We want to build an eight-rotor camera drone with a stabilised camera mount, about a hundred a year, for aerial filming companies. They fly the machines themselves and pay for every repair, so a wrecked rotor, leg or camera mount has to be swappable in their workshop with hex keys, without soldering or gluing. Aim for a build cost of about €4,500, without camera and batteries.

It carries their mirrorless camera: up to 1.2 kg, body 133 x 93 x 84 mm, lens 72.5 mm across, ordinary 1/4-20 socket (ISO 1222). It also runs on the packs they own: two six-cell 10 Ah packs, 22.2 V, 165 x 65 x 60 mm and 1.3 kg each, with XT90 plugs. Keep take-off mass under 10 kg. I want 12 minutes of hover with a fifth of the charge left, and if one motor quits it must still get down under control. Between jobs it sits in the van with its propellers on, on a shelf 850 mm square with 450 mm of headroom.

One person flies and another frames the shot from a live picture. The camera must keep turning round without ever unwinding, look from 10° above the horizon to straight down, and hold the horizon when the aircraft leans 30°, whichever way it's facing. With the camera level, a lens with a 30° vertical field mustn't see the legs at any heading. They work outdoors in dry weather, often off rough ground, so allow for a 2 g landing, flat or on one end of the landing gear.

The designer's answer:

**What the brief adds up to**

Camera and packs take 3.8 kg. I budget 5.2 kg for the aircraft, so it flies at 9.0 kg, or 88 N. A 2 g landing shared by two legs puts 9 x 9.81 x 2 / 2 = 88 N on each, and that load may arrive at one end of a skid. The shelf, the lost motor and the clear picture decide the layout.

**Eight rotors that fit a van**

Eight 16 in rotors side by side need a circle of 531 mm radius, which makes the aircraft about 1.47 m wide. Four large rotors are simpler, but one dead motor brings them down. I stack the rotors in pairs on four arms, with 15 in propellers above and 16 in below. The rotor axes lie 800 mm apart on the diagonal. The lower rotor works in the upper one's wash, and I accept that loss.

Each pair gives 49 N at full thrust against 22 N in hover. If one motor stops, its partner has about 24 N, which is just enough. To keep some for steering, the flight controller must then shift lift to the other diagonal: at 10 kg, 2 x 17 + 2 x 32 = 98 N leaves the partner 7 N.

Ideal hover power over four discs is about 770 W. At 60% overall efficiency that becomes 1,300 W. Four fifths of 444 Wh then lasts 16 minutes.

The bought outrunners turn 400 rpm/V, so they give 0.024 N m per amp. A propeller's 23 A at full thrust needs 0.55 N m, and the motor is rated for 0.6.

**Folding without tools**

Open, the aircraft is 972 mm wide, so fixed arms miss the shelf. Arms that fold down would meet the legs and the gimbal. Mine swing 120° in their own plane between two body plates 30 mm apart. With the blades turned clear of one another, the folded aircraft takes at most 745 mm square and, without its packs, is 374 mm high. The arms go round in step: the next one is swung half way before each closes.

Each arm turns on a steel pin and locks 34 mm further out, where two thumb knobs squeeze the plates onto a sleeve. Each knob has a 5.3 mm spigot in a 5.5 mm hole, so a slack knob still holds the arm open. Four turns lift it 2 mm, which clears the 1.6 mm spigot.

At full thrust the sleeve pushes up on the deck with 49 x 256 / 34 = 370 N, through a 12 mm flange.

**Laminate or carbon**

Carbon sheet and tube would be several times as stiff. The cost aim decides for phenolic laminate in most plates and in the arms, struts and gimbal tubes. It routes and saws without tooling. Only the skids are carbon.

The arm is an 18 x 23 mm tube with a 1.5 mm wall. Bending at the sleeve is 49 x 222 = 10.9 N m. With the sleeve's holes taken out, the section modulus is about 300 mm³, so the stress is 36 MPa before the bonded root cuff helps. The price is flexibility: with a modulus of 7 GPa the tip rises about 4 mm at full thrust. The flight controller's tuning has to live with that.

**Legs that leave the picture**

Fixed legs would cross the picture somewhere in every full turn. These swing from 33° off vertical up to level. Seen from the pan axis, the lowest part of a raised skid then lies about 17° above the lens's axis, and the lens sees 15° up.

A servo holding the leg directly would face 88 N x 151 mm = 13.3 N m, and a standard servo stalls at 2 N m. So the servo turns a 17 mm crank, which pushes the leg's lever through a short link. With the leg down, crank and link lie about 5° past centre against a stop pin. The landing force, about 690 N, goes into the crank's own steel pin and passes the servo by. The raised leg's weight asks for about 0.23 N m at its pivot and less at the crank, and the servo can hold 0.7.

Each retract hangs between two 3 mm aluminium plates. Cross bars and webs carry its moment into both body plates.

Landing on one end bends the skid with 88 N x 143 mm = 12.6 N m, which is 92 MPa in a 12 mm tube with a 2 mm wall. That is close to what laminate can take, so the skids are wrapped carbon tube, which bears at least 300 MPa. The laminate strut is thicker: where its socket ends it carries 16.3 N m, or 55 MPa.

**Holding the camera still**

Geared servos would show their backlash in the picture, so all three axes have direct-drive motors of 0.1 N m lasting and 0.3 N m peak torque. That only works with a balanced camera, since each millimetre of offset costs 1.2 kg x 9.81 x 1 mm = 0.012 N m. The yoke therefore slides sideways and the cage fore and aft, 5 mm each way. Nothing trims the height, where 8 mm of offset would use up the lasting torque, so that has to be measured.

Pan has a slip ring and no end stop. Roll reaches 40° each way. Tilt goes from 15° up to 120° down. More tilt upward would mostly film the propellers, but a leaning aircraft needs it.

One drive module serves all three axes, which keeps down the number of different pieces. Roll is its hardest place: about 1.8 kg hangs 96 mm ahead of the output face. At 2 g the front bearing, a 10 x 19 x 5, sees about 35 x 116.5 / 13 = 310 N, against a static rating of about 580 N.

Twelve rubber balls separate the gimbal from the frame. The camera sits on a captive 1/4-20 screw, and a clamped ring round the lens stops it swivelling.

**Processes for a hundred a year**

No piece pays for a mould. Plates are routed, tubes sawn and drilled in jigs, and posts, pins and shafts turned. Thin flat aluminium is laser-cut, with its accurate holes drilled or reamed afterwards. Knuckles, sockets and most cage pieces are milled, so their inner corners carry cutter radii. Caps, cuffs and the pedestal are printed in PA12. Motors, propellers, controllers, servos, bearings and radios are bought.

**Power and wires**

Full thrust draws about 190 A. A round board in the middle takes both packs and feeds eight speed controllers. The pack leads are clamped to it, so a tug on a plug doesn't reach the solder.

Phase wires run inside the arms, either side of the pins, with a slack bow at each fold. The gimbal's harness passes through 7 mm hollow shafts. Pilot and camera operator each have a receiver, and a 5.8 GHz transmitter sends the picture.

The packs lie on edge on the deck, over four flush screws, under one strap.

**Building and repairing it**

The order is arms on the bench, then the bottom plate with its power board and speed controllers, retracts, the other electronics, arms, top plate, knobs, gimbal and finally propellers. The plugs are keyed, but if servo plugs carried signals, 6.8 V and 12 V alike, a mix-up could burn out the flight controller, and labels wouldn't stop it. So each regulator's output has its own shape of plug: two ways for the transmitter's 12 V, and three ways, 3 mm apart, for the retracts' 6.8 V. The servos keep adapters on their leads. Shrink sleeve holds each adapter on, because the servo's own plug inside it carries 6.8 V. The other servo plugs carry signals and at most 5 V, and their leads are labelled.

The gimbal comes off on eight screws and its plugs. A retract then needs four screws and its servo's plug; the gimbal has to go first because its rail covers the inner screws. An arm means taking off the knobs and lifting the top plate, which has twenty screws. The plate stays threaded on the pack leads, as the XT90s don't pass its holes. A motor's plug doesn't pass through the arm, so the spare is a whole arm with two motors. The arm lights' leads have small in-line plugs inside the body, so they come apart there too.

**Check against the brief**

- Take-off mass under 10 kg: not shown yet, as the 9.0 kg is a budget; to be weighed.
- 12 minutes of hover: 16 by calculation; to be tested.
- One motor out: with lift shared evenly, thrust just suffices at 9 kg, with nothing over at 10 kg. Shifting lift to the other diagonal leaves the partner 7 N there; to be tested.
- Shelf 850 mm square, 450 mm high: met, at about 745 and 374 mm.
- Packs: met, with XT90 plugs and 65 mm between pedestal and strap slots for each pack's 60 mm.
- Camera: its width, lens and screw are met, with 158 mm between the cage's sides and a 73 mm ring. Its depth has to be worked out, as its back must swing past the roll hub, 68 mm behind the tilt axis. The lens ring's centre sits 41 mm above the shelf, so the lens's height has to be checked on theirs.
- Endless pan: met.
- 10° up to straight down: the stops allow it, with 15° up and 120° down, but the camera's back must be shown to clear.
- Horizon held at 30° of lean: missed at some headings. Roll gives 40°, but a camera facing the low side can tilt up only 15°. The tilt stop must allow 40° up, 10° of it for looking above the horizon, and the camera's room in front of the yoke has to be worked out.
- No legs in a 30° field: met with the aircraft level, at 17° against 15°. Missed when it leans more than a few degrees towards the side being filmed, which brings a skid into the top of the picture. The propellers appear at much the same lean, so the buyer must say whether a clear picture from a level aircraft is enough.
- Two operators and a live picture: met by two receivers and a transmitter. Its 1.5 W needs a licence in the EU, which allows 25 mW without one, so the buyer must say what they hold.
- 2 g landing: to be tested, flat and on one end of a skid. By calculation the second puts 92 MPa on a skid that bears 300, and 55 MPa on its strut.
- Rough ground in dry weather: no seals are needed, but a stone 37 mm high reaches the camera cage. The legs must be longer, and the buyer must say what ground to expect.
- Swaps without solder or glue: met for propellers, legs, the gimbal and whole arms; missed for a single motor, until its phases have a plug at the arm's outer end, where room has to be found.
- €4,500: not costed; the pieces have to be priced. Laminate, the common drive module, bought drives and the absence of tooling serve it.

More weak spots remain. The arms are flexible, and whether the tuning copes has to be flown. At full throttle each XT90 carries about 95 A against a lasting rating of 90 A, so full throttle is for short bursts. Under the level cage there are only about 37 mm to the ground, and an unpowered gimbal that drops sideways touches it at about 32° of roll, before its stop at 43°. The longer legs must cure that too.

The model below has neither the 40° of upward tilt nor the motor's plug at the arm's end. It can't be released until both are made, the legs are lengthened, the camera's room and the cost are worked out, the shift of lift is proven, the other tests, measurements and weighing named above are passed and the buyer has answered about the picture, the ground and the licence.

design.py (build123d, millimetres) builds the pieces and their assembly, and ends with product, the parts list, where each made piece names the folder of its shop programs. Its other words: bodies: what moves as one, the first standing still; joins: how the copies of a body hold; joints: a tree, each at 0 in the pose drawn; stops: copies that meet at the end of a range; loops: pins that close a linkage; cables: drawn only; order: each copy with the way it comes from, and how far; show: about six seconds of the product at work; carries: the load of its use; yearly: how many are made in a year; spec: the ratings, loads, sizes and flows of such a product; drives: what moves each axis; tools: tool points with their payload; balances: it walks, flies, swims or balances. Part 1 of 4:

FILE: design.py
"""Folding coaxial X8 camera octocopter with retracting legs and a three-axis gimbal. The nose points to -y."""
import math
from collections import defaultdict

from build123d import *


TRIPOD = 6.35  # the camera's 1/4-20 thread, ISO 1222
PITCH = {2: 0.4, 2.5: 0.45, 3: 0.5, 4: 0.7, TRIPOD: 1.27}  # coarse threads
CLEAR = {2: 2.4, 2.5: 2.9, 3: 3.4, 4: 4.5}  # clearance holes
HEAD_ROOM, CAP_HEAD_ROOM, COUNTERSINK = 5.2, 6, 6.8  # for the heads of an M2.5 button, an M3 cap and an M3 countersunk screw
LEAD_IN, GLUE_PLAY = 0.4, 0.1  # chamfer at a seat's mouth; room round a bonded tube
ALUMINIUM = "aluminium 6061-T6"
LAMINATE = "phenolic laminate"

# Body
SHEET, THICK = 2, 3  # the body's plates; the plates of motors, retracts and gimbal mount
BELLY_Z, GAP = 302, 30  # underside of the bottom plate; room between the plates
FLOOR_Z = BELLY_Z + SHEET
ROOF_Z = FLOOR_Z + GAP
DECK_Z = ROOF_Z + SHEET
CORNER, LOBE_R, WAIST = 102, 47.5, 127  # arm pivots at x = y = CORNER
LOCK_R, FOLD = 34, 120  # the lock's distance from the pivot; the fold
QUARTERS = (0, 90, 180, 270)
SPACER_D = 6
LOBE_SPACER, WAIST_SPACER, MID_SPACER = (135, 110), (21, 110), (46, 21)
WINDOW_R, WINDOW, WINDOW_CORNER = 72, (38, 17), 6
TIE_SLOTS, TIE_SLOT = ((62, 13), (62, -13), (83, 13), (83, -13)), (6.5, 2.6)  # beside each window, as (out, across) on its diagonal
STRAP_SLOTS, STRAP_SLOT = (46, 56, 66, 76, 86, 96), (3, 22)
LEAD_HOLES, LEAD_GROMMET = ((-50, 95), (0, 95), (50, 95)), (16, 12, 20, 2)  # the pack leads rise through the outer two; hole, bore, flange and its thickness
PUCK_HOLE = (52, -96)  # for the puck's lead, ahead of the right pack
TIE_HOLES, TIE_HOLE_D = ((31, 31), (-31, 31), (31, -31), (-31, -31), (32, -93), (-32, -93)), 4
EDGE_HOLE_X, EDGE_HOLE_D = 110, 6
BELLY_GROMMET, WIRE_GROMMET, WIRE_HOLE = (40, 32, 48, 2.2), (12, 8, 16, 2), (91, 35)
KNOB_D, KNOB_H, KNOB_NECK_D, KNOB_NECK_H, KNOB_BORE_D, KNOB_BORE_H = 15, 17, 9, 3, 6, 6
SPIGOT_D, SPIGOT_H, SPIGOT_HOLE_D = 5.3, 1.6, 5.5  # each knob's spigot bolts its arm open, in a hole at the slot's end
KNOB_TURNS, KNOB_OFF = 4, 15  # turns that free the arm, and that take the knob off
PIN_D, SLEEVE_D, SLEEVE_FLANGE, END_THREAD = 5.97, 8, (12, 1.5), 8.5  # pivot pin, lock sleeve, depth of the M3 in each end of a post
BUSH_BORE, BUSH_D, BUSH_L, BUSH_FLANGE_D, BUSH_FLANGE = 6, 8, 6, 12, 1
PLAY = 0.1  # at each end of an arm's or a leg's bushes

# Arms
ARM_Z = FLOOR_Z + GAP / 2
REACH = 256  # pivot to rotor axis
ARM_W, ARM_H, ARM_WALL, ARM_R = 18, 23, 1.5, 6.5
ARM_TAIL, ARM_SHORT = 12, 30  # behind the pivot; short of the rotor axis
CUFF_W, CUFF_R, CUFF_FULL, CUFF_END, CUFF_LIP, CUFF_GLUE, CUFF_PLAY = 23, 4, 42, 64, 1.1, 0.15, 0.4
LUG, LUG_PLAY = (8, 12), 0.1  # on the cuff; it stops the open arm on the lobe's spacer
MOUNT_R, TONGUE_W, TONGUE_BLEND = 31, 13, 45
TONGUE_SCREWS = (38, 71)  # from the rotor axis
POST_D, POST_R, POST_ANGLE = 5.5, 26, 58
MOUNT_EYE_D, MOUNT_VENT_R, MOUNT_VENT_W, MOUNT_VENT_ANGLE, MOUNT_LEAD_R, MOUNT_LEAD_D = 9, 15, 6, 26, 26, 10
BAND_AT, BAND_W, BAND_LEAD_D = 85, 8, 4  # LED strip, from the rotor axis
LIGHT_BAR = (2, 56, 8)

# Motors and propellers
MOTOR_D, MOTOR_H, CAN_Z, BELL_Z = 45, 33, 7.5, 24.5
MOTOR_PCD, MOTOR_SHAFT_D, MOTOR_SEAT_D = 25, 4, 18
STATOR_D, STATOR_H, STATOR_Z, SLOTS, POLES = 40, 14, 9, 18, 24
MOTOR_TUBE_D, MOTOR_BEARING_D, MOTOR_BEARING_W, MOTOR_BEARING_Z = 14, 11, 4, (1.5, 20)
PROP_UPPER, PROP_LOWER, PROP_PITCH = 381, 406, 127
HUB_D, HUB_H, PROP_HOLES, PROP_CAP_H = 20, 3.5, 12, 2.5
# A 15 in blade: radius, leading edge ahead of the centre line, chord, thickness, share of the full pitch angle
BLADE = ((6, 7.5, 15, 3, 0), (13, 7.5, 15.5, 3, 0), (22, 8.3, 19, 3, 0.27), (33, 9.4, 26.5, 3.1, 0.6), (47, 10, 33, 3.2, 0.86), (63, 10, 36, 3.2, 1),
         (82, 10, 35.5, 3, 1), (102, 10, 33.5, 2.8, 1), (124, 10, 30.5, 2.4, 1), (146, 10, 27, 2.1, 1), (164, 10, 24, 1.8, 1), (177, 9.6, 21, 1.5, 1),
         (185, 8.2, 17, 1.3, 1), (189, 6, 11.5, 1.1, 1), (190.5, 3.5, 6, 0.9, 1))

# Legs. Places in a retract are (out, up) from the leg's pivot.
LEG_X, LEG_L, SPLAY, LEG_SWING = 143, 277, 33, 57
STRUT_D, SKID_D, SKID_L, RING_D, RING_L = 18, 12, 350, 20, 20
STRUT_WALL, SKID_WALL, TUBE_WALL = 1.5, 2, 1  # the last: the gimbal's tubes
LEG_Z = RING_D / 2 + LEG_L * math.cos(math.radians(SPLAY))
STUB_D, STUB_FROM, STUB_TO, STUB_PIN, STUB_CHAMFER = 14.8, 12, 52, 33, 0.5
TEE_L, TEE_D, TEE_CHAMFER, TEE_NECK, TEE_PIN = 44, 17, 1.2, 14, 26
TEE_STUB, TEE_HOLLOW = 36, (11, 18)
SERVO_AT, SERVO_L, SERVO_W, SERVO_AX = (-25, -7), 40.4, 20, 10.1  # standard-size servo
SERVO_EARS, SERVO_EAR_T, SERVO_HOLES, SERVO_UP, SERVO_DOWN, SERVO_COLLAR, SPLINE_D, SPLINE_H = 54.5, 2.5, (49.5, 10), 10, 26.7, 1.6, 5.9, 3.8
HORN_R, HORN_W, HORN_HUB_D, HORN_T = 12, 7, 9.5, 6.2  # the servo's own arm, with an M3 hole at HORN_R
HORN_TOP = SERVO_UP + SERVO_COLLAR + 0.5 + HORN_T
SERVO_Z = -GAP / 2 - THICK - SERVO_EAR_T  # z runs across a retract, away from the servo
# Crank and link are a knee that lies past centre on its stop when the leg is down. The crank has a pin of its own, so a landing's force passes the servo by.
# The raised leg stops with its lever's end on the crank's flank, which keeps the skid 14 below the propellers.
CRANK, LINK, LEVER, LEVER_TIP, LEVER_ANGLE = 17, 17.8, 26, 30.6, 112
CRANK_W, CRANK_BORE, CRANK_PIN_D, CRANK_PIN_FLANGE, CRANK_SCREW_D, DOG_SLOT = 12, 8, 7.97, (14, 1.2), 4.1, (5.7, 3.3)
LINK_Z, LINK_T, LINK_PLAY, LINK_W, LINK_BORE, LEVER_W, LEVER_T = 8.6, 3, 0.2, 9, 6, 10.9, 10  # LINK_Z: the face of crank and lever
LINK_BUSH_D, LINK_BUSH_BORE, LINK_BUSH_SUNK, LINK_BUSH_FLANGE = 5.95, 3.1, 3, (8, 0.8)
STOP_D, STOP_L, STOP_BORE, STOP_BACK = 3, 8, 2.98, 8
BLOCKS_X, BLOCK_T, BLOCK_H, BLOCK_EAR, BLOCK_L, BLOCK_SCREW, BLOCK_FILLET = (72, 101), 8, 15, 4, 54, 11, 2.2  # from the aircraft's middle
WEB_X, WEB_Y, WEB_T, WEB_FOOT, WEB_EDGE = 109, 23, 6, 12, 3  # WEB_X: its screw in the deck
BELLY_UP = BELLY_Z - LEG_Z
RETRACT_TOP = BELLY_UP - BLOCK_EAR - BLOCK_FILLET
RETRACT_OUTLINE = ((-77, RETRACT_TOP), (-77, RETRACT_TOP - 10), (-43, RETRACT_TOP - 20), (-43, -27), (-15, -27), (-9, -13), (2, -8.8), (9, -4), (9, 4), (-12, 33), (-20, RETRACT_TOP))

# Gimbal mount
HANGER_D, HANGER_L, HANGERS_X, HANGER_Y = 6, 62, (70.5, 93.5), 74
RAIL_X, RAIL_L, RAIL_NOTCH = (64, 99), 160, (13, 44)
RAIL_Z = BELLY_Z - HANGER_L
BALLS, BALL_D, BALL_H, BALL_NECK_D, BALL_LIP_D = ((73, 54), (90, 54), (81.5, 39)), 16, 15, 8, 11
DAMPED_Z = RAIL_Z + BALL_H
DAMPED_PLATE, DAMPED_SIDE_NOTCH, DAMPED_END_NOTCH = (196, 124), (24, 58), (116, 24)

# Gimbal drive module: z runs from the output face to the cap.
FLANGE_D, FLANGE_T, FLANGE_PCD, PILOT_D, PILOT_H, BORE_D = 21.5, 4, 16, 10, 2, 7
BEARING_BORE, BEARING_D, BEARING_W, BEARING_Z = 10, 19, 5, (5, 18)  # 6800
# Each 6800 has one tight ring, M7 or k5, and one that slides into place. A wave washer behind the front one's floating outer ring preloads the pair.
BEARING_SEAT_D, JOURNAL_D, SLIDING_SEAT_D, SLIDING_JOURNAL_D = 18.99, 10.005, 19.01, 9.98
WAVE_WASHER_D, WAVE_WASHER_BORE, WAVE_WASHER_T, WAVE_WASHER_H = 18.6, 15.3, 0.25, 1  # fitted; free it is 1.9 high
INNER_SHOULDER_D, OUTER_SHOULDER_D = 12.4, 16.5
NOSE_D, HOLDER_Z, HOLDER_PCD = 22, (5.5, 18), 27.2
NOSE_SEAT_D, PILOT_SEAT_D, PILOT_SEAT_H = NOSE_D + 0.05, PILOT_D + 0.02, PILOT_H + 0.2
BARREL_D, BARREL_END, CAP_D, CAP_Z, CAP_END = 32, 41.5, 30, 47.5, 49
CAVITY_D, CAVITY_Z, STACK_D, STACK_Z, AIR_GAP_D, END_TURN = 26.6, 23.5, 29, (25.5, 39.5), 19.5, 1.5
CLIP_Z, CLIP_T, CLIP_GROOVE_D, CLIP_GROOVE_W = BEARING_Z[1] + BEARING_W, 1, 9.6, 1.1  # DIN 471
ENCODER_D, SHAFT_END, DRIVER_D, DRIVER_Z, DRIVER_T = 15, 41, 26.8, 42, 1
CAP_SCREWS_R, CAP_BOSS_D, CAP_FEET_R, CAP_WINDOW, COIL_NOTCH = 12.3, 4.6, 12, 11, (6.5, 9)
CAP_LEAD_Z = DRIVER_Z + DRIVER_T + 2
LINER_D, LINER_BORE, LINER_L = 7.15, 6, 45  # the harness's plug passes the bore
SLIP_D, SLIP_Z, SLIP_STUB, SLIP_COLLAR = 12.5, (44, 60), 8, (16, 5)

# Gimbal links
PAN_POSE, ROLL_POSE, TILT_POSE = 8, 28, 66
ROLL_RANGE, TILT_UP, TILT_DOWN = 40, 15, 120
# A pin in an arc groove stops roll and tilt just past their ranges, when they fall or are turned by hand
OVERRUN, ROLL_STOP_R, TILT_STOP_R, LONG_STOP_L, STOP_GROOVE = 3, 15.3, 14.5, 16, (4, 3)
PAN_Z = DAMPED_Z + THICK - HOLDER_Z[1]  # the pan drive's output face
PAN_MOUNT_D, COVER_H, COVER_WALL = 40, 34, 1.5
COVER_SCREWS, COVER_LUG = ((0, 24), (0, -24)), (7, 8)
NECK_D, NECK_H, DRUM_D, DRUM_H, DRUM_BORE, WEB = 24, 9, 38, 26, 33, 4
LID_T, LID_PLUG, LID_SCREWS = 1.5, 7, 14
KNUCKLE_Z = PAN_Z - DRUM_H - LID_T
PAN_TUBE_D, SOCKET_WALL, SOCKET_DEPTH, SLANT_Z = 22, 3, 18, 212  # the pan tube's axis falls at 45 degrees from SLANT_Z on the pan axis
KNUCKLE_W, KNUCKLE_H, KNUCKLE_SOCKET, ROLL_KNUCKLE_W, ROLL_SOCKET_Y = 28, 27, 16, 37, 17
KNUCKLE_WAY_D, KNUCKLE_WAY_OUT, EXIT_D, EXIT_OUT = 8, -6, 6, 6.5  # the harness's way through the knuckles
CAMERA_Y, CAMERA_Z = -17, 88  # where roll and tilt cross; with the camera, all that pans is balanced on the pan axis
YOKE_Y, YOKE_DROP, YOKE_TUBE_D, YOKE_BOSS = 80, 14, 18, 24
# To balance a camera, the yoke slides sideways in the roll hub's clamp and the cage fore and aft on its sides, each by TRIM both ways.
TRIM, YOKE_SHIFT = 5, -5
HUB_L, HUB_BACK, HUB_TOP, HUB_BOTTOM, HUB_BORE_D = 44, 16, 3, 31, YOKE_TUBE_D + 0.04
HUB_SLIT, HUB_CLAMPS, HUB_HEADS, KEY_SLOT_W = 2.5, ((-14, 26.5), (14, 26.5)), 3.5, 3.1
YOKE_L = math.hypot(YOKE_Y, YOKE_DROP)
YOKE_RING_D, YOKE_RIM_Z, YOKE_LIP, BARREL_ROOM_D = 38, 20, (36, 22), BARREL_D + 0.4
YOKE_OUTER, YOKE_INNER, YOKE_SEAT, YOKE_PIN, YOKE_SLOPE, YOKE_WINDOW = 15, -16, -2, -9, (YOKE_L - 16, 2), (36, 11)
CAGE_X, CAGE_Z, SIDE_T, BAR_T = 87, 39, 8, 4  # outer faces of the sides; inner faces of the bars
CAGE_FRONT, CAGE_BACK, PAD_BACK, CAGE_SCREWS = -36, -13, -8, (-27, -17)
LONG_BAR_HOLE, LONG_BAR_HOLE_D, SHORT_BAR_SLOT_AT, SHORT_BAR_SLOT = (-62, -30), 2, (69, -31), (5.5, 3)
LENS_X, LENS_Z, LENS_RING_D, LENS_BORE_D, LENS_RING_Y = 20, 2, 82, 73, (-34, -17)
HORNS_X, HORN_WIDTH, HORN_Y, FOOT_SCREWS = (-22, 62), 12, -26, 38
RING_SLIT, THUMB_SCREW_L = (20, 23), 30  # the thumb screw draws the slit shut, and the ring grips the lens
SHELF_X, SHELF_BACK, CAMERA_SCREW = (-23, 67), 30, (21, 19)
CAMERA_SCREW_HEAD, CAMERA_SCREW_NECK, CAMERA_SCREW_THREAD = (16, 4), (4.5, 4.2), 4.5
# The camera is a mirrorless body of 133 x 93 x 84 with a lens of 72.5 across. Its centre of mass is taken 5 toward its grip from the lens's axis and
# 15 ahead of its screw; the trims make up for 6 more each way
CAMERA_MASS_AT = (LENS_X - 5, CAMERA_SCREW[1] - 15, LENS_Z)
NECK_X, NECK_Y, BAR_BACK = (-6, 56), -10, -23  # where the camera's shelf joins the lower bar

# Electrics
PEDESTAL_Y, PEDESTAL_D, PEDESTAL_H, PEDESTAL_WALL, PEDESTAL_PCD = -78, 58, 32, 2, 45
PUCK_D, PUCK_H, PUCK_SUNK = 50, 9, 5
STRAP_W, STRAP_T, STRAP_RISE = 20, 1.2, 36
BOARD_D, BOARD_T, BOARD_POSTS_R, BOARD_POST_H = 80, 1.6, 35, 10
BOARD_Z = FLOOR_Z + BOARD_POST_H
CLAMP_W, CLAMP_T, CLAMP_GROOVE_D, CLAMP_PITCH, SOLDER_ROOM = 8, 5.4, 5, 6, (6, 1.2)  # the pack leads' strain relief
BOARD_TOP = BOARD_Z + BOARD_T
CLAMP_Z = BOARD_TOP + CLAMP_T
# Solder pads, as (out, across) on an arm's diagonal, and the ring of outlets for the lights and the accessories
ESC_PADS, PACK_PADS, OUTLET_R = ((31, -14), (33.5, -5), (33.5, 5), (31, 14)), ((14, -5.5), (14, 5.5)), 27
ESC_PAD_BORE, PACK_PAD_BORE, OUTLET_BORE, OUTLET_PITCH, PACK_DIAGONALS = 3, 5, 1.6, 4.8, (135, 45)
PACK_POLES = dict(zip(PACK_DIAGONALS, (PACK_PADS, PACK_PADS[::-1])))  # each pack's plus and minus pad; the two plus pads lie side by side
ESC, ESC_R, ESC_SIDE, ESC_SHIFTS = (40, 22, 10), 72, 11.75, (5.25, -5.25, 5.25, -5.25)  # each pair is set aside from its diagonal to clear a spacer
CONTROLLER, IMU, POWER_UNIT, RECEIVER, REGULATOR = (51, 38, 15), (31, 41, 27.5), (39.5, 27.5, 10), (41, 25, 14), (43, 22, 13)
STATUS_LIGHT, TRANSMITTER, CONTROL_UNIT, CONVERTER, GYRO = (30, 8, 28), (28, 22, 40), (34, 64, 19.5), (30, 34, 8), (26, 22, 7)
XT60, MR60, XT30, SERVO_PLUG, CAN, HARNESS, SUPPLY, VIDEO, COIL, RETRACT_PLUG = (f"{kind} plug" for kind in ("XT60", "MR60", "XT30", "Servo", "CAN", "Harness", "Supply", "Video", "Coil", "Retract"))
PLUGS = {XT60: (15, 15.6, 8, 8), MR60: (15, 20.6, 8, 8), XT30: (13.6, 10.2, 5.2, 6), SERVO_PLUG: (14, 2.6, 7.9, 7), CAN: (10, 7.5, 3.8, 5), HARNESS: (6.5, 4.6, 3, 3.5),
         SUPPLY: (12, 6.2, 2.8, 6), VIDEO: (9, 4, 4.2, 4), COIL: (5, 4.2, 2.4, 3), RETRACT_PLUG: (14, 5, 9.8, 7)}
PLUG_GRIP, PLUG_KEY, XT60_PITCH, MR60_PITCH = 0.05, (1.2, 0.4), 7.2, 6  # how tight a plug sits; its rib; between its poles
# Each cased unit's size, and its sockets as (side by its angle, offset along that side, plug)
MODULES = {
    "Speed controller": (ESC, {"supply": (180, 0, XT60), "motor": (0, 0, MR60)}),
    "Flight controller": (CONTROLLER, {"receiver": (0, 5, SERVO_PLUG), "power": (180, -10, CAN), "inertial": (180, 0, CAN),
                                       **{f"motor {k + 1}": (270, x, SERVO_PLUG) for k, x in enumerate((10, 14, -14, -10, -2, -6, 6, 2))}}),
    "Inertial unit": (IMU, {"controller": (180, -10, CAN), "puck": (0, -10, CAN), "light": (270, 0, CAN)}),
    "Power unit": (POWER_UNIT, {"pack": (0, -6, XT30), "controller": (180, -6, CAN), "gimbal": (180, 6, CAN)}),
    "Status light": (STATUS_LIGHT, {"bus": (90, 0, CAN)}),
    "Receiver": (RECEIVER, {"controller": (0, 5, SERVO_PLUG), "retracts": (0, -5, SERVO_PLUG), "gimbal": (180, 0, SERVO_PLUG)}),
    # Each regulator's output has its own shape of plug, so that neither voltage can reach the flight controller
    "Regulator": (REGULATOR, {"first": (0, 0, RETRACT_PLUG), "second": (180, 0, RETRACT_PLUG), "pack": (270, -10, XT30), "signal": (270, 12, SERVO_PLUG)}),
    "Video regulator": (REGULATOR, {"first": (0, 0, SUPPLY), "pack": (270, -10, XT30)}),
    "Video transmitter": (TRANSMITTER, {"supply": (0, -5, SUPPLY), "video": (0, 5, VIDEO)}),
    "Gimbal control unit": (CONTROL_UNIT, {"pack": (90, -9, XT30), "bus": (90, 2.5, CAN), "video": (90, 11.5, VIDEO), "receiver": (270, -10, SERVO_PLUG), "slip ring": (270, 0, HARNESS), "pan": (270, 9, HARNESS)}),
    "Video converter": (CONVERTER, {"gyro": (180, -10, HARNESS)}),
    "Gyro unit": (GYRO, {"converter": (0, 6, HARNESS), "harness": (180, 0, HARNESS)}),
}
DRIVER_SOCKETS = {"in": (HARNESS, Pos(8.5, 0, CAP_LEAD_Z)), "out": (HARNESS, Pos(-12.5, 0, CAP_LEAD_Z)), "coils": (COIL, Pos(-4.5, COIL_NOTCH[1], CAP_LEAD_Z))}
AERIAL_D, AERIAL_L, AERIAL_OUT = 8, 88, 35
XT90, XT90_PITCH = (29, 10.5, 21), 11

UP, DOWN = (Align.CENTER, Align.CENTER, Align.MIN), (Align.CENTER, Align.CENTER, Align.MAX)


def polar(r, angle):
    return r * math.cos(math.radians(angle)), r * math.sin(math.radians(angle))


def ring_of(pcd, count=4, start=45):
    return [polar(pcd / 2, start + 360 * k / count) for k in range(count)]


def four_ways(x, y):
    return [(x, y), (-x, y), (-x, -y), (x, -y)]


def mirrored(spots):
    return [(x, -y) for x, y in spots]


def turned_by(spot, angle):
    return polar(math.hypot(*spot), math.degrees(math.atan2(spot[1], spot[0])) + angle)


def facing(origin, normal, x_dir=None):
    return Plane(origin, x_dir=x_dir, z_dir=normal)


def holes(face, spots, d, depth):
    """Holes into the part being built, from a plane whose normal points out of it."""
    with Locations(*[face.location * Pos(*spot) for spot in spots]):
        Cylinder(d / 2, depth, align=DOWN, mode=Mode.SUBTRACT)


def tapped(face, spots, d, depth):
    """Blind threads, with the tap drill going on for 1.6 pitches."""
    holes(face, spots, d, depth)
    holes(face, spots, d - PITCH[d], depth + 1.6 * PITCH[d])


def lead_in(face, d, spot=(0, 0)):
    with Locations(face.location * Pos(*spot)):
        Cone(d / 2, d / 2 + LEAD_IN, LEAD_IN, align=DOWN, mode=Mode.SUBTRACT)


def bore(face, d, depth, spot=(0, 0)):
    """A seat, with a lead-in at its mouth."""
    holes(face, [spot], d, depth)
    lead_in(face, d, spot)


def half_section(points):
    """The outline (radius, z) of a round piece, to be revolved about z."""
    return Plane.XZ * Face(Wire.make_polygon([(r, z, 0) for r, z in points]))


def level(z):
    return Plane.XY.offset(z)


def underside(z):
    return facing((0, 0, z), (0, 0, -1), (1, 0, 0))


CENTRE = [(0, 0)]
EDGE_SPACERS, MID_SPACERS = [turned_by(LOBE_SPACER, a) for a in QUARTERS] + four_ways(*WAIST_SPACER), four_ways(*MID_SPACER)
SPACERS = EDGE_SPACERS + MID_SPACERS
WEB_TOPS, WEB_FEET = four_ways(WEB_X, WEB_Y), [spot for x in BLOCKS_X for spot in four_ways(x, WEB_Y)]
WIRE_HOLES = four_ways(*WIRE_HOLE)[1::2]
PIVOTS = four_ways(CORNER, CORNER)
LOCKS = [polar(math.hypot(CORNER, CORNER) + LOCK_R, a + 45) for a in QUARTERS]
CAP_SCREWS = ring_of(2 * CAP_SCREWS_R, 2, 135)
HANGERS = [spot for x in HANGERS_X for spot in four_ways(x, HANGER_Y)]
BOARD_POSTS = ring_of(2 * BOARD_POSTS_R, start=0)
PEDESTAL_SCREWS = ring_of(PEDESTAL_PCD, 3, -90)
MOUNT_POSTS = [polar(POST_R, POST_ANGLE), polar(POST_R, -POST_ANGLE)]
MOUNT_SCREWS = [(-x, 0) for x in TONGUE_SCREWS] + MOUNT_POSTS
SERVO_MID = SERVO_AT[1] + SERVO_L / 2 - SERVO_AX
EAR_SCREWS = [(SERVO_AT[0] + x, SERVO_MID + z) for x, z in four_ways(SERVO_HOLES[1] / 2, SERVO_HOLES[0] / 2)]
BLOCK_SCREWS = [(x - LEG_X, BELLY_UP - BLOCK_SCREW) for x in BLOCKS_X]


def linkage(swing):
    """The crank's angle and the places of the link's two pins, with the leg raised by swing."""
    pin = polar(LEVER, LEVER_ANGLE + swing)
    dx, dz = pin[0] - SERVO_AT[0], pin[1] - SERVO_AT[1]
    span = math.hypot(dx, dz)
    off = math.degrees(math.acos((CRANK**2 + span**2 - LINK**2) / (2 * CRANK * span)))
    angle = math.degrees(math.atan2(dz, dx)) + (off if swing else -off)  # down, it lies past centre
    return angle, tuple(a + b for a, b in zip(SERVO_AT, polar(CRANK, angle))), pin


CRANK_ANGLE, CRANK_PIN, LEVER_PIN = linkage(0)
CRANK_SWING = round(linkage(LEG_SWING)[0] - CRANK_ANGLE, 1)
LINK_ANGLE = math.degrees(math.atan2(LEVER_PIN[1] - CRANK_PIN[1], LEVER_PIN[0] - CRANK_PIN[0]))
STOP_PIN = turned_by((-STOP_BACK, (CRANK_W + STOP_D) / 2 + 0.02), CRANK_ANGLE - LINK_ANGLE)  # in the link; it lies on the crank's flank
CRANK_Z = SERVO_Z + HORN_TOP + LINK_PLAY, GAP / 2 - CRANK_PIN_FLANGE[1] - PLAY  # the ends of its hub
LEG_HUB_W = GAP - 2 * (PLAY + BUSH_FLANGE)


# ---------------------------------------------------------------- body

def body_outline():
    """Four lobes and hollow sides, with what both plates share: lock slots, windows and screw holes."""
    hollow = ((CORNER - WAIST) ** 2 + CORNER**2 - LOBE_R**2) / (2 * (LOBE_R + CORNER - WAIST))
    share = LOBE_R / (LOBE_R + hollow)
    tx, ty = CORNER + (WAIST + hollow - CORNER) * share, CORNER * (1 - share)
    tip = CORNER + LOBE_R / math.sqrt(2)
    with BuildSketch() as outline:
        with BuildLine():
            for a in QUARTERS:
                ThreePointArc(*[turned_by(p, a) for p in ((tx, -ty), (WAIST, 0), (tx, ty))])
                ThreePointArc(*[turned_by(p, a) for p in ((tx, ty), (tip, tip), (ty, tx))])
        make_face()
        for a, pivot in zip(QUARTERS, PIVOTS):
            with BuildLine(mode=Mode.PRIVATE) as swing:
                CenterArc(pivot, LOCK_R, a + 45, FOLD)
            SlotArc(swing.wire(), CLEAR[3], mode=Mode.SUBTRACT)
        with Locations(*LOCKS):
            Circle(SPIGOT_HOLE_D / 2, mode=Mode.SUBTRACT)
        with PolarLocations(WINDOW_R, 4, 45):
            RectangleRounded(*WINDOW, WINDOW_CORNER, mode=Mode.SUBTRACT)
        with Locations(*SPACERS, *PIVOTS):
            Circle(CLEAR[3] / 2, mode=Mode.SUBTRACT)
    return outline.sketch


def make_top_plate():
    with BuildPart() as plate:
        extrude(body_outline(), SHEET, dir=(0, 0, 1))
        with BuildSketch():
            with Locations(*[(s * x, 0) for x in STRAP_SLOTS for s in (-1, 1)]):
                SlotOverall(STRAP_SLOT[1] + STRAP_SLOT[0], STRAP_SLOT[0], rotation=90)
            with PolarLocations(0, 4, 45):
                with Locations(*TIE_SLOTS):
                    SlotOverall(*TIE_SLOT)
        extrude(amount=SHEET, mode=Mode.SUBTRACT)
        with Locations(*[(*spot, SHEET) for spot in MID_SPACERS]):
            CounterSinkHole(CLEAR[3] / 2, COUNTERSINK / 2, counter_sink_angle=90)  # the packs lie on these four screws
        holes(level(SHEET), LEAD_HOLES, LEAD_GROMMET[0], SHEET)
        holes(level(SHEET), [PUCK_HOLE], WIRE_GROMMET[0], SHEET)
        holes(level(SHEET), TIE_HOLES, TIE_HOLE_D, SHEET)
        holes(level(SHEET), [(EDGE_HOLE_X, 0), (-EDGE_HOLE_X, 0)], EDGE_HOLE_D, SHEET)
        holes(level(SHEET), WEB_TOPS + [(x, PEDESTAL_Y + y) for x, y in PEDESTAL_SCREWS], CLEAR[3], SHEET)
    return plate.part


def make_bottom_plate():
    with BuildPart() as plate:
        extrude(body_outline(), SHEET, dir=(0, 0, 1))
        holes(level(SHEET), HANGERS + BOARD_POSTS + WEB_FEET, CLEAR[3], SHEET)
        holes(level(SHEET), WIRE_HOLES, WIRE_GROMMET[0], SHEET)
        holes(level(SHEET), CENTRE, BELLY_GROMMET[0], SHEET)
    return plate.part


def make_leg_web():
    """Takes the legs' moment into both body plates. x as in the aircraft, y up from the floor."""
    inner, outer = BLOCKS_X[0], WEB_X
    with BuildPart() as web:
        with BuildSketch(level(-WEB_T / 2)) as flat:
            Polygon((inner - WEB_EDGE, 0), (outer + WEB_EDGE, 0), (outer + WEB_EDGE, GAP), (outer - WEB_EDGE, GAP), (outer - 4 * WEB_EDGE, WEB_FOOT), (inner - WEB_EDGE, WEB_FOOT), align=None)
            fillet([v for v in flat.vertices() if inner < v.X < outer and v.Y < GAP - 1], 6)
        extrude(amount=WEB_T)
        tapped(facing((outer, GAP, 0), (0, 1, 0)), CENTRE, 3, END_THREAD - 1)
        for x in BLOCKS_X:
            tapped(facing((x, 0, 0), (0, -1, 0)), CENTRE, 3, END_THREAD - 1)
    return web.part


def post(d, length):
    """A round post with an M3 thread in each end."""
    with BuildPart() as rod:
        Cylinder(d / 2, length, align=UP)
        chamfer(rod.edges().filter_by(GeomType.CIRCLE), 0.3)
        tapped(level(length), CENTRE, 3, END_THREAD)
        tapped(underside(0), CENTRE, 3, END_THREAD)
    return rod.part


def make_pivot_pin():
    return post(PIN_D, GAP)


def make_lock_sleeve():
    """The arm's lift goes into the deck through the flange."""
    r, (flange, thick) = SLEEVE_D / 2, SLEEVE_FLANGE
    with BuildPart() as sleeve:
        revolve(half_section([(0, 0), (r - LEAD_IN, 0), (r, LEAD_IN), (r, GAP - thick), (flange / 2, GAP - thick), (flange / 2, GAP - 0.3), (flange / 2 - 0.3, GAP), (0, GAP)]))
        tapped(level(GAP), CENTRE, 3, END_THREAD)
        tapped(underside(0), CENTRE, 3, END_THREAD)
    return sleeve.part


def make_motor_post():
    return post(POST_D, ARM_H)


def make_gimbal_post():
    return post(HANGER_D, HANGER_L)


def make_thumb_knob():
    """Its grip is knurled. z = 0 bears on the plate."""
    r, neck, spigot = KNOB_D / 2, KNOB_NECK_D / 2, SPIGOT_D / 2
    with BuildPart() as knob:
        revolve(half_section([(0, -SPIGOT_H), (spigot - LEAD_IN, -SPIGOT_H), (spigot, LEAD_IN - SPIGOT_H), (spigot, 0), (neck, 0), (neck, KNOB_NECK_H), (r - 0.8, KNOB_NECK_H), (r, KNOB_NECK_H + 0.8),
                              (r, KNOB_H - 0.8), (r - 0.8, KNOB_H), (0, KNOB_H)]))
        holes(level(KNOB_H), CENTRE, KNOB_BORE_D, KNOB_BORE_H)
        holes(level(KNOB_H), CENTRE, 3, KNOB_H + SPIGOT_H)
    return knob.part


def make_pedestal():
    r, shelf = PEDESTAL_D / 2, PEDESTAL_H - PUCK_SUNK
    inner, seat = r - PEDESTAL_WALL, PUCK_D / 2 + 0.25
    with BuildPart() as cup:
        revolve(half_section([(inner, 0), (r, 0), (r, PEDESTAL_H - 0.6), (r - 0.6, PEDESTAL_H), (seat, PEDESTAL_H), (seat, shelf), (seat - 8, shelf), (seat - 8, shelf - 2), (inner, shelf - 2)]))
        with BuildSketch():
            with PolarLocations(PEDESTAL_PCD / 2 + 1, 3, -90):
                SlotOverall(9, 7)
        extrude(amount=12)
        holes(level(12), PEDESTAL_SCREWS, 2.3, 12)  # pilots for 2.9 tapping screws
    return cup.part


# ---------------------------------------------------------------- arms

def across_arm(x):
    return Plane.YZ.offset(x)


def make_arm():
    with BuildPart() as arm:
        with BuildSketch(across_arm(-ARM_TAIL)):
            RectangleRounded(ARM_W, ARM_H, ARM_R)
            RectangleRounded(ARM_W - 2 * ARM_WALL, ARM_H - 2 * ARM_WALL, ARM_R - ARM_WALL, mode=Mode.SUBTRACT)
        extrude(amount=ARM_TAIL + REACH - ARM_SHORT)
        holes(level(ARM_H / 2), [(0, 0), (LOCK_R, 0)], SLEEVE_D + 0.1, ARM_H)
        holes(level(ARM_H / 2), [(REACH - x, 0) for x in TONGUE_SCREWS], POST_D + 0.1, ARM_H)
        holes(level(ARM_H / 2), [(REACH - BAND_AT, 0)], BAND_LEAD_D, 2 * ARM_WALL)
    return arm.part


def make_root_cuff():
    high, grown = GAP - 2 * CUFF_PLAY, 2 * (CUFF_GLUE + CUFF_LIP)
    stop = turned_by((LOBE_SPACER[0] - CORNER, LOBE_SPACER[1] - CORNER), -45)
    with BuildPart() as cuff:
        with BuildSketch(across_arm(-ARM_TAIL)):
            RectangleRounded(CUFF_W, high, CUFF_R)
        extrude(amount=ARM_TAIL + CUFF_FULL)
        with BuildSketch(across_arm(CUFF_FULL)):
            RectangleRounded(CUFF_W, high, CUFF_R)
        with BuildSketch(across_arm(CUFF_END)):
            RectangleRounded(ARM_W + grown, ARM_H + grown, ARM_R + grown / 2)
        loft()
        with BuildSketch(Plane.XZ):
            with Locations((stop[0], 0)):
                RectangleRounded(*LUG, 2)
        extrude(amount=-stop[1] - SPACER_D / 2 - LUG_PLAY)
        with BuildSketch(across_arm(-ARM_TAIL)):
            RectangleRounded(ARM_W + 2 * CUFF_GLUE, ARM_H + 2 * CUFF_GLUE, ARM_R + CUFF_GLUE)
        extrude(amount=ARM_TAIL + CUFF_END, mode=Mode.SUBTRACT)
        holes(level(high / 2), [(0, 0), (LOCK_R, 0)], SLEEVE_D + 0.2, high)
        for face in (level(high / 2), underside(-high / 2)):
            holes(face, CENTRE, BUSH_FLANGE_D + 0.6, BUSH_FLANGE + PLAY - CUFF_PLAY)
        holes(level(high / 2), [(LOCK_R, 0)], SLEEVE_FLANGE[0] + 0.6, SLEEVE_FLANGE[1] - CUFF_PLAY)
    return cuff.part


def make_motor_plate():
    end = TONGUE_SCREWS[1] + TONGUE_W / 2
    with BuildPart() as plate:
        with BuildSketch() as flat:
            Circle(MOUNT_R)
            with Locations((-end / 2, 0)):
                SlotOverall(end, TONGUE_W)
            fillet([v for v in flat.vertices() if abs(v.X + MOUNT_R) < 2], TONGUE_BLEND)
            for a in (0, 90, 270):
                with BuildLine(mode=Mode.PRIVATE) as vent:
                    CenterArc((0, 0), MOUNT_VENT_R, a - MOUNT_VENT_ANGLE / 2, MOUNT_VENT_ANGLE)
                SlotArc(vent.wire(), MOUNT_VENT_W, mode=Mode.SUBTRACT)
        extrude(amount=THICK)
        holes(level(THICK), CENTRE, MOUNT_EYE_D, THICK)
        holes(level(THICK), [(-MOUNT_LEAD_R, 0)], MOUNT_LEAD_D, THICK)
        holes(level(THICK), MOUNT_SCREWS + ring_of(MOTOR_PCD), CLEAR[3], THICK)
    return plate.part


def make_motor_base():
    r, tube = MOTOR_D / 2, MOTOR_TUBE_D / 2
    with BuildPart() as base:
        revolve(half_section([(0, 0), (r - 5, 0), (r - 0.3, 4), (r - 0.3, CAN_Z - 0.6), (r - 1.6, CAN_Z - 0.6), (r - 1.6, 5), (tube, 5), (tube, BELL_Z - 0.5), (0, BELL_Z - 0.5)]))
        with PolarLocations(MOUNT_VENT_R - 1, 4):
            Cylinder(3.5, 5, align=UP, mode=Mode.SUBTRACT)
        holes(underside(0), ring_of(MOTOR_PCD), 3, 5)
        holes(underside(0), CENTRE, MOTOR_BEARING_D - 3, BELL_Z)
        holes(underside(0), CENTRE, MOTOR_BEARING_D, MOTOR_BEARING_Z[0] + MOTOR_BEARING_W)
        holes(level(BELL_Z), CENTRE, MOTOR_BEARING_D, BELL_Z - MOTOR_BEARING_Z[1])
    return base.part


def make_motor_bearing():
    with BuildPart() as bearing:
        Cylinder(MOTOR_BEARING_D / 2, MOTOR_BEARING_W, align=UP)
        holes(level(MOTOR_BEARING_W), CENTRE, MOTOR_SHAFT_D + 0.04, MOTOR_BEARING_W)
    return bearing.part


def make_motor_stator():
    with BuildPart() as stator:
        with BuildSketch(level(STATOR_Z)):
            Circle(11)
            with PolarLocations(15, SLOTS):
                Rectangle(9, 2)
            with PolarLocations(STATOR_D / 2 - 0.8, SLOTS):
                Rectangle(1.2, 5.4)
            Circle(MOTOR_TUBE_D / 2, mode=Mode.SUBTRACT)
        extrude(amount=STATOR_H)
        with Locations((0, 0, STATOR_Z + STATOR_H / 2)):
            with PolarLocations(15, SLOTS):
                Box(6.6, 3.8, STATOR_H + 4)  # coils
    return stator.part


def make_motor_can():
    with BuildPart() as can:
        with BuildSketch(level(CAN_Z)):
            Circle(MOTOR_D / 2)
            Circle(MOTOR_D / 2 - 1, mode=Mode.SUBTRACT)
        extrude(amount=BELL_Z - CAN_Z)
        with Locations((0, 0, STATOR_Z)):
            with PolarLocations(STATOR_D / 2 + 1.1, POLES):
                Box(1.4, 4.2, STATOR_H, align=UP)  # magnets
    return can.part


def make_motor_bell():
    r, seat, shaft = MOTOR_D / 2, MOTOR_SEAT_D / 2, MOTOR_SHAFT_D / 2
    with BuildPart() as bell:
        revolve(half_section([(0, 0.5), (shaft, 0.5), (shaft, BELL_Z - 0.3), (3, BELL_Z - 0.3), (3, MOTOR_H - 6), (seat, MOTOR_H - 6), (13, MOTOR_H - 3.4), (r - 1.8, BELL_Z + 1.2), (r - 1.8, BELL_Z),
                              (r, BELL_Z), (r, BELL_Z + 1.8), (14, MOTOR_H - 1.4), (seat, MOTOR_H - 0.8), (seat, MOTOR_H), (shaft, MOTOR_H), (shaft, MOTOR_H + HUB_H), (0, MOTOR_H + HUB_H)]))
        with BuildSketch(level(BELL_Z + 0.6)) as vents:
            with PolarLocations(0, 6):
                Polygon((11, -3.2), (20.3, -7.6), (20.3, 7.6), (11, 3.2), align=None)
            Circle(20.5, mode=Mode.INTERSECT)
        extrude(amount=MOTOR_H, mode=Mode.SUBTRACT)
        holes(level(MOTOR_H), ring_of(PROP_HOLES, 2, 0), 3, 5)
    return bell.part


def blade_section(r, nose, chord, thick, share, hand):
    """A cambered aerofoil at radius r on +x. hand 1 turns anticlockwise from above, -1 clockwise."""
    pitch = share * math.atan(PROP_PITCH / (2 * math.pi * r))

    def point(along, side):
        half = 0.12 + (thick / 2 - 0.12) * 2.6 * math.sqrt(along) * (1 - along)
        rise = 0.12 * share * chord * along * (1 - along) + side * half
        back = (along - 0.15) * chord
        return Vector(r, hand * (nose - 0.15 * chord - back * math.cos(pitch) - rise * math.sin(pitch)), HUB_H / 2 - back * math.sin(pitch) + rise * math.cos(pitch))

    stations = (0, 0.05, 0.2, 0.45, 0.75, 1)
    top, bottom = [point(s, 1) for s in stations], [point(s, -1) for s in reversed(stations)]
    return Face(Wire([Edge.make_spline(top), Edge.make_line(top[-1], bottom[0]), Edge.make_spline(bottom), Edge.make_line(bottom[-1], top[0])]))


def make_propeller(diameter, hand):
    grow = diameter / PROP_UPPER
    blade = Solid.make_loft([blade_section(r * grow, nose * grow, chord * grow, thick, share, hand).outer_wire() for r, nose, chord, thick, share in BLADE])
    with BuildPart() as propeller:
        Cylinder(HUB_D / 2, HUB_H, align=UP)
        with PolarLocations(0, 2):
            add(blade)
        holes(level(HUB_H), CENTRE, MOTOR_SHAFT_D + 0.05, HUB_H)
        holes(level(HUB_H), ring_of(PROP_HOLES, 2, 0), 3.2, HUB_H)
    return propeller.part


def make_propeller_cap():
    with BuildPart() as cap:
        Cylinder(HUB_D / 2, PROP_CAP_H, align=UP)
        chamfer(cap.edges().sort_by(Axis.Z)[-1], 0.6)
        holes(level(PROP_CAP_H), ring_of(PROP_HOLES, 2, 0), 3.2, PROP_CAP_H)
    return cap.part


def make_led_band():
    with BuildPart() as band:
        with BuildSketch(across_arm(-BAND_W / 2)):
            RectangleRounded(ARM_W + 1.3, ARM_H + 1.3, ARM_R + 0.65)
            RectangleRounded(ARM_W + 0.1, ARM_H + 0.1, ARM_R + 0.05, mode=Mode.SUBTRACT)
        extrude(amount=BAND_W)
        with Locations(*[(0, s * (ARM_W / 2 + 1.2), z) for s in (-1, 1) for z in (-3, 3)]):
            Box(3.5, 1.4, 2.8)
        with Locations((0, 0, ARM_H / 2 + 1.2), (0, 0, -ARM_H / 2 - 1.2)):
            Box(3.5, 2.8, 1.4)
    return band.part


def make_light_bar():
    with BuildPart() as bar:
        Box(*LIGHT_BAR, align=(Align.MIN, Align.CENTER, Align.CENTER))
        with Locations(*[(LIGHT_BAR[0] + 0.7, y, 0) for y in range(-20, 21, 8)]):
            Box(1.4, 2.8, 3.5)
    return bar.part


# ---------------------------------------------------------------- legs

def retract_plate():
    with BuildPart() as plate:
        with BuildSketch() as flat:
            Polygon(*RETRACT_OUTLINE, align=None)
            fillet([v for v in flat.vertices() if v.Y < RETRACT_TOP - 1], 5)
        extrude(amount=THICK)
        holes(level(THICK), EAR_SCREWS + BLOCK_SCREWS + CENTRE, CLEAR[3], THICK)
    return plate.part


def make_servo_plate():
    with BuildPart() as plate:
        add(retract_plate())
        with BuildSketch():
            with Locations((SERVO_AT[0], SERVO_MID)):
                RectangleRounded(SERVO_W + 0.8, SERVO_L + 0.8, 1.3)  # standard servo's window
        extrude(amount=THICK, mode=Mode.SUBTRACT)
    return plate.part


def make_crank_plate():
    with BuildPart() as plate:
        add(retract_plate())
        holes(level(THICK), [SERVO_AT], CRANK_SCREW_D, THICK)
    return plate.part


def make_retract_block():
    """A cross bar between a retract's plates, with an ear over each. y = 0 lies on the belly."""
    with BuildPart() as block:
        with BuildSketch(level(-BLOCK_T / 2)) as flat:
            Rectangle(BLOCK_L, BLOCK_EAR, align=(Align.CENTER, Align.MAX))
            Rectangle(GAP, BLOCK_H, align=(Align.CENTER, Align.MAX))
            fillet([v for v in flat.vertices() if abs(v.X) < WEB_Y and abs(v.Y + BLOCK_EAR) < 0.1], BLOCK_FILLET)
        extrude(amount=BLOCK_T)
        for s in (-1, 1):
            holes(facing((s * WEB_Y, 0, 0), (0, 1, 0)), CENTRE, CLEAR[3], BLOCK_EAR)
            tapped(facing((s * GAP / 2, -BLOCK_SCREW, 0), (s, 0, 0)), CENTRE, 3, END_THREAD - 1)
    return block.part


def link_seat(spot, depth):
    """In the crank or the lever: the seat of a link's bush, and its screw's thread."""
    holes(level(LINK_Z), [spot], LINK_BORE, LINK_BUSH_SUNK)
    holes(level(LINK_Z), [spot], 3, depth)


def make_crank():
    (low, high), (slot, deep) = CRANK_Z, DOG_SLOT
    with BuildPart() as crank:
        with BuildSketch(level(low)):
            with Locations((CRANK / 2, 0)):
                SlotCenterToCenter(CRANK, CRANK_W)
        extrude(amount=LINK_Z - low)
        with Locations((0, 0, LINK_Z)):
            Cylinder(CRANK_W / 2, high - LINK_Z, align=UP)
        with BuildSketch(level(low)):
            with Locations((HORN_R - 0.5 + CRANK / 2, 0)):
                SlotCenterToCenter(CRANK, slot)  # the head of a screw in the servo's arm drives here
        extrude(amount=deep, mode=Mode.SUBTRACT)
        bore(level(high), CRANK_BORE, high - low)
        link_seat((CRANK, 0), LINK_Z - low)
    return crank.part


def make_crank_pin():
    """z = 0 lies on the crank plate."""
    r, (flange, thick), end = CRANK_PIN_D / 2, CRANK_PIN_FLANGE, CRANK_Z[0] + 0.5 - GAP / 2
    with BuildPart() as pin:
        revolve(half_section([(0, end), (r - LEAD_IN, end), (r, end + LEAD_IN), (r, -thick), (flange / 2, -thick), (flange / 2, 0), (0, 0)]))
        tapped(level(0), CENTRE, 4, END_THREAD - 1)
    return pin.part


def make_leg_socket():
    """The pivot runs along z and the stub along +x."""
    r, pin = STRUT_D / 2, polar(LEVER, LEVER_ANGLE + 90 - SPLAY)
    with BuildPart() as socket:
        with BuildSketch(level(-LEG_HUB_W / 2)):
            Circle(r)
            Rectangle(STUB_FROM, STRUT_D, align=(Align.MIN, Align.CENTER))
        extrude(amount=LEG_HUB_W)
        with BuildSketch(level(LINK_Z - LEVER_T)) as lever:
            Circle(r)
            with Locations(Pos(pin[0] / 2, pin[1] / 2) * Rot(0, 0, LEVER_ANGLE + 90 - SPLAY)):
                SlotCenterToCenter(LEVER, LEVER_W)
            fillet([v for v in lever.vertices() if -r < v.X < 0], 5.5)
            Circle(LEVER_TIP, mode=Mode.INTERSECT)  # it swings past a spacer
        extrude(amount=LEVER_T)
        with BuildSketch(across_arm(STUB_FROM)):
            Circle(STUB_D / 2)
        extrude(amount=STUB_TO - STUB_FROM)
        chamfer(socket.edges().sort_by(Axis.X)[-1], STUB_CHAMFER)
        bore(level(LEG_HUB_W / 2), BUSH_D, LEG_HUB_W)
        lead_in(underside(-LEG_HUB_W / 2), BUSH_D)
        link_seat(pin, LEVER_T)
        holes(level(LEG_HUB_W / 2), [(STUB_PIN, 0)], 3, LEG_HUB_W)
    return socket.part


def make_retract_link():
    with BuildPart() as link:
        with BuildSketch():
            Polygon((0, 0), (LINK, 0), STOP_PIN, align=None)
            offset(amount=LINK_W / 2)
        extrude(amount=LINK_T)
        holes(level(LINK_T), [(0, 0), (LINK, 0)], LINK_BORE, LINK_T)
        holes(level(LINK_T), [STOP_PIN], STOP_BORE, LINK_T)
    return link.part


def make_link_bush():
    shank, (flange, thick) = LINK_BUSH_SUNK + LINK_T + 2 * LINK_PLAY, LINK_BUSH_FLANGE
    with BuildPart() as bush:
        revolve(half_section([(LINK_BUSH_BORE / 2, 0), (LINK_BUSH_D / 2 - 0.2, 0), (LINK_BUSH_D / 2, 0.2), (LINK_BUSH_D / 2, shank), (flange / 2, shank), (flange / 2, shank + thick), (LINK_BUSH_BORE / 2, shank + thick)]))
    return bush.part


def tube(d, length, wall=TUBE_WALL):
    with BuildPart() as stock:
        Cylinder(d / 2, length, align=UP)
        holes(level(length), CENTRE, d - 2 * wall, length)
    return stock.part


STRUT_L = LEG_L - STUB_FROM - TEE_NECK

def make_strut():
    with BuildPart() as strut:
        add(tube(STRUT_D, STRUT_L, STRUT_WALL))
        for z in (STUB_PIN - STUB_FROM, STRUT_L + TEE_NECK - TEE_PIN):
            holes(facing((0, STRUT_D / 2, z), (0, 1, 0)), CENTRE, CLEAR[3], 2 * STRUT_WALL)
    return strut.part


def make_skid():
    return tube(SKID_D, SKID_L, SKID_WALL)


def make_tee():
    """The skid runs along y and the stub along +z."""
    r, top = STRUT_D / 2, TEE_NECK + TEE_STUB
    with BuildPart() as tee:
        Cylinder(TEE_D / 2, TEE_L, rotation=(90, 0, 0))
        chamfer(tee.edges().filter_by(GeomType.CIRCLE), TEE_CHAMFER)
        with BuildSketch(Plane.XZ):
            Circle(r)
            Rectangle(STRUT_D, r, align=(Align.CENTER, Align.MIN))
        extrude(amount=r, both=True)
        with Locations((0, 0, r)):
            Cylinder(r, TEE_NECK - r, align=UP)
        Cylinder(STUB_D / 2, top, align=UP)
        chamfer(tee.edges().sort_by(Axis.Z)[-1], STUB_CHAMFER)
        holes(facing((0, TEE_L / 2, 0), (0, 1, 0)), CENTRE, SKID_D + GLUE_PLAY, TEE_L)
        holes(level(top), CENTRE, *TEE_HOLLOW)
        holes(facing((0, r, TEE_PIN), (0, 1, 0)), CENTRE, 3, STRUT_D)
    return tee.part


def make_skid_ring():
    with BuildPart() as ring:
        Cylinder(RING_D / 2, RING_L, align=UP)
        fillet(ring.edges().filter_by(GeomType.CIRCLE), 2.5)
        holes(level(RING_L), CENTRE, 0.97 * SKID_D, RING_L)  # stretched over the skid
    return ring.part


def make_servo_case():
    mid = SERVO_AX - SERVO_L / 2
    with BuildPart() as case:
        with BuildSketch(level(-SERVO_DOWN)):
            with Locations((mid, 0)):
                RectangleRounded(SERVO_L, SERVO_W, 1.5)
        extrude(amount=SERVO_DOWN + SERVO_UP)
        with BuildSketch():
            with Locations((mid, 0)):
                RectangleRounded(SERVO_EARS + 1, SERVO_W, 1.6)
        extrude(amount=SERVO_EAR_T)
        holes(level(SERVO_EAR_T), [(mid + x, y) for x, y in four_ways(SERVO_HOLES[0] / 2, SERVO_HOLES[1] / 2)], 4, SERVO_EAR_T)
        with Locations((0, 0, SERVO_UP)):
            Cylinder(6.5, SERVO_COLLAR, align=UP)
        holes(level(SERVO_UP + SERVO_COLLAR), CENTRE, SPLINE_D + 0.1, 6)
        screws = [(mid + x, y) for x in (-17.5, 0, 17.5) for y in (-7.5, 7.5)]  # the case's own screws
        holes(underside(-SERVO_DOWN), screws, 3.6, 1.2)
        with Locations(*[(x, y, 0.2 - SERVO_DOWN) for x, y in screws]):
            Cylinder(1.4, 1, align=UP)
    return case.part


def make_servo_output():
    """The splined shaft with its aluminium arm and centre screw."""
    with BuildPart() as output:
        with Locations((0, 0, SERVO_UP + SERVO_COLLAR - 5.9)):
            Cylinder(SPLINE_D / 2, 5.9 + SPLINE_H, align=UP)
        with BuildSketch(level(HORN_TOP - HORN_T)):
            Circle(HORN_HUB_D / 2)
            with Locations((HORN_R / 2, 0)):
                SlotCenterToCenter(HORN_R, HORN_W)
        extrude(amount=HORN_T)
        holes(level(HORN_TOP), CENTRE, 6, 0.6)
        holes(level(HORN_TOP), [(HORN_R, 0)], 3, HORN_T)
    return output.part


# ---------------------------------------------------------------- gimbal mount

def make_gimbal_rail():
    """Drawn for the right side, in the aircraft's x and y."""
    with BuildPart() as rail:
        with BuildSketch() as flat:
            with Locations((sum(RAIL_X) / 2, 0)):
                Rectangle(RAIL_X[1] - RAIL_X[0], RAIL_L)
            with Locations((RAIL_X[1], 0)):
                Rectangle(2 * RAIL_NOTCH[0], RAIL_NOTCH[1], mode=Mode.SUBTRACT)  # room for the retract's link
            fillet(flat.vertices(), 4)
        extrude(amount=THICK)
        holes(level(THICK), [spot for spot in HANGERS if spot[0] > 0], CLEAR[3], THICK)
        holes(level(THICK), [(x, s * y) for x, y in BALLS for s in (-1, 1)], BALL_NECK_D, THICK)
    return rail.part


def make_damped_plate():
    length, width = DAMPED_PLATE
    with BuildPart() as plate:
        with BuildSketch() as flat:
            Rectangle(length, width)
            with Locations((length / 2, 0), (-length / 2, 0)):
                Rectangle(2 * DAMPED_SIDE_NOTCH[0], DAMPED_SIDE_NOTCH[1], mode=Mode.SUBTRACT)
            with Locations((0, width / 2), (0, -width / 2)):
                Rectangle(DAMPED_END_NOTCH[0], 2 * DAMPED_END_NOTCH[1], mode=Mode.SUBTRACT)
            fillet(flat.vertices(), 8)
        extrude(amount=THICK)
        holes(level(THICK), [spot for ball in BALLS for spot in four_ways(*ball)], BALL_NECK_D, THICK)
        holes(level(THICK), ring_of(HOLDER_PCD), CLEAR[2], THICK)
        holes(level(THICK), COVER_SCREWS, CLEAR[3], THICK)
        holes(level(THICK), CENTRE, NOSE_D + 0.2, THICK)
    return plate.part


def make_damping_ball():
    neck, lip, mid = BALL_NECK_D / 2, BALL_LIP_D / 2, BALL_H / 2
    with BuildPart() as ball:
        with BuildSketch(Plane.XZ):
            with BuildLine():
                ThreePointArc((lip, 1.5), (BALL_D / 2, mid), (lip, BALL_H - 1.5))
                Polyline((lip, BALL_H - 1.5), (lip, BALL_H), (neck, BALL_H), (neck, BALL_H + THICK), (lip - 0.5, BALL_H + THICK), (neck, BALL_H + THICK + 1.5), (2.5, BALL_H + THICK + 1.5), (2.5, BALL_H - 2))
                ThreePointArc((2.5, BALL_H - 2), (BALL_D / 2 - 2, mid), (2.5, 2))
                Polyline((2.5, 2), (2.5, -THICK - 1.5), (neck, -THICK - 1.5), (lip - 0.5, -THICK), (neck, -THICK), (neck, 0), (lip, 0), (lip, 1.5))
            make_face()
        revolve()
    return ball.part


def make_pan_mount():
    r, low, high = PAN_MOUNT_D / 2, HOLDER_Z[0], HOLDER_Z[1] - THICK
    with BuildPart() as mount:
        revolve(half_section([(NOSE_SEAT_D / 2, low), (r - 1, low), (r, low + 1), (r, high), (NOSE_SEAT_D / 2 + LEAD_IN, high), (NOSE_SEAT_D / 2, high - LEAD_IN)]))
        holes(level(high), ring_of(HOLDER_PCD), CLEAR[2], high - low)
    return mount.part


def make_pan_cover():
    r, eye = PAN_MOUNT_D / 2, SLIP_COLLAR[0] / 2 + 1
    with BuildPart() as cover:
        revolve(half_section([(r - 3, 0), (r, 0), (r, COVER_H - 1), (r - 1, COVER_H + 1), (eye, COVER_H + 1), (eye, COVER_H - 0.5), (r - COVER_WALL, COVER_H - 0.5), (r - COVER_WALL, 3), (r - 3, 1.5)]))
        with Locations((0, 0, CAP_LEAD_Z - HOLDER_Z[1])):
            with PolarLocations(r, 4):
                Box(10, CAP_WINDOW, 8, mode=Mode.SUBTRACT)  # vents, and the way for the drive's plug
        with BuildSketch():
            with Locations(*[(x, y - math.copysign(2, y)) for x, y in COVER_SCREWS]):
                SlotCenterToCenter(4, COVER_LUG[0], rotation=90)
            Circle(r - 1, mode=Mode.SUBTRACT)
        extrude(amount=COVER_LUG[1])
        holes(level(COVER_LUG[1]), COVER_SCREWS, 2.3, COVER_LUG[1])
    return cover.part


# ---------------------------------------------------------------- gimbal drive module

def make_drive_housing():
    nose, barrel, seat, sliding, step = NOSE_D / 2, BARREL_D / 2, BEARING_SEAT_D / 2, SLIDING_SEAT_D / 2, OUTER_SHOULDER_D / 2
    front, rear = BEARING_Z
    bore, washer = STACK_D / 2 + 0.025, front + BEARING_W + WAVE_WASHER_H
    with BuildPart() as housing:
        revolve(half_section([(sliding + 0.3, front), (nose - 0.4, front), (nose, front + 0.4), (nose, HOLDER_Z[1]), (barrel, HOLDER_Z[1]), (barrel, BARREL_END - 0.3), (barrel - 0.3, BARREL_END),
                              (bore + 0.3, BARREL_END), (bore, BARREL_END - 0.3), (bore, STACK_Z[0]), (CAVITY_D / 2, STACK_Z[0]), (CAVITY_D / 2, CAVITY_Z), (seat + 0.3, CAVITY_Z), (seat, CAVITY_Z - 0.3),
                              (seat, rear), (step, rear), (step, washer), (sliding, washer), (sliding, front + 0.3)]))
        tapped(underside(HOLDER_Z[1]), ring_of(HOLDER_PCD), 2, 4.3)
    return housing.part


def flanged_shaft(shoulder, end, groove=None):
    """An output flange with its pilot and four M2.5, on a hollow journal that is relieved past its pressed bearing."""
    tight, r, pilot, flange = JOURNAL_D / 2, SLIDING_JOURNAL_D / 2, PILOT_D / 2 - 0.01, FLANGE_D / 2
    with BuildPart() as shaft:
        revolve(half_section([(BORE_D / 2, -PILOT_H), (pilot - 0.3, -PILOT_H), (pilot, 0.3 - PILOT_H), (pilot, 0), (flange, 0), (flange, FLANGE_T), (INNER_SHOULDER_D / 2, FLANGE_T),
                              (INNER_SHOULDER_D / 2, shoulder), (tight, shoulder), (tight, shoulder + BEARING_W), (r, shoulder + BEARING_W + 0.5), (r, end - 0.4), (r - 0.4, end), (BORE_D / 2, end)]))
        if groove:
            with BuildSketch(level(groove)):
                Circle(tight)
                Circle(CLIP_GROOVE_D / 2, mode=Mode.SUBTRACT)
            extrude(amount=CLIP_GROOVE_W, mode=Mode.SUBTRACT)
        holes(underside(0), ring_of(FLANGE_PCD), 2.5, FLANGE_T)
    return shaft.part
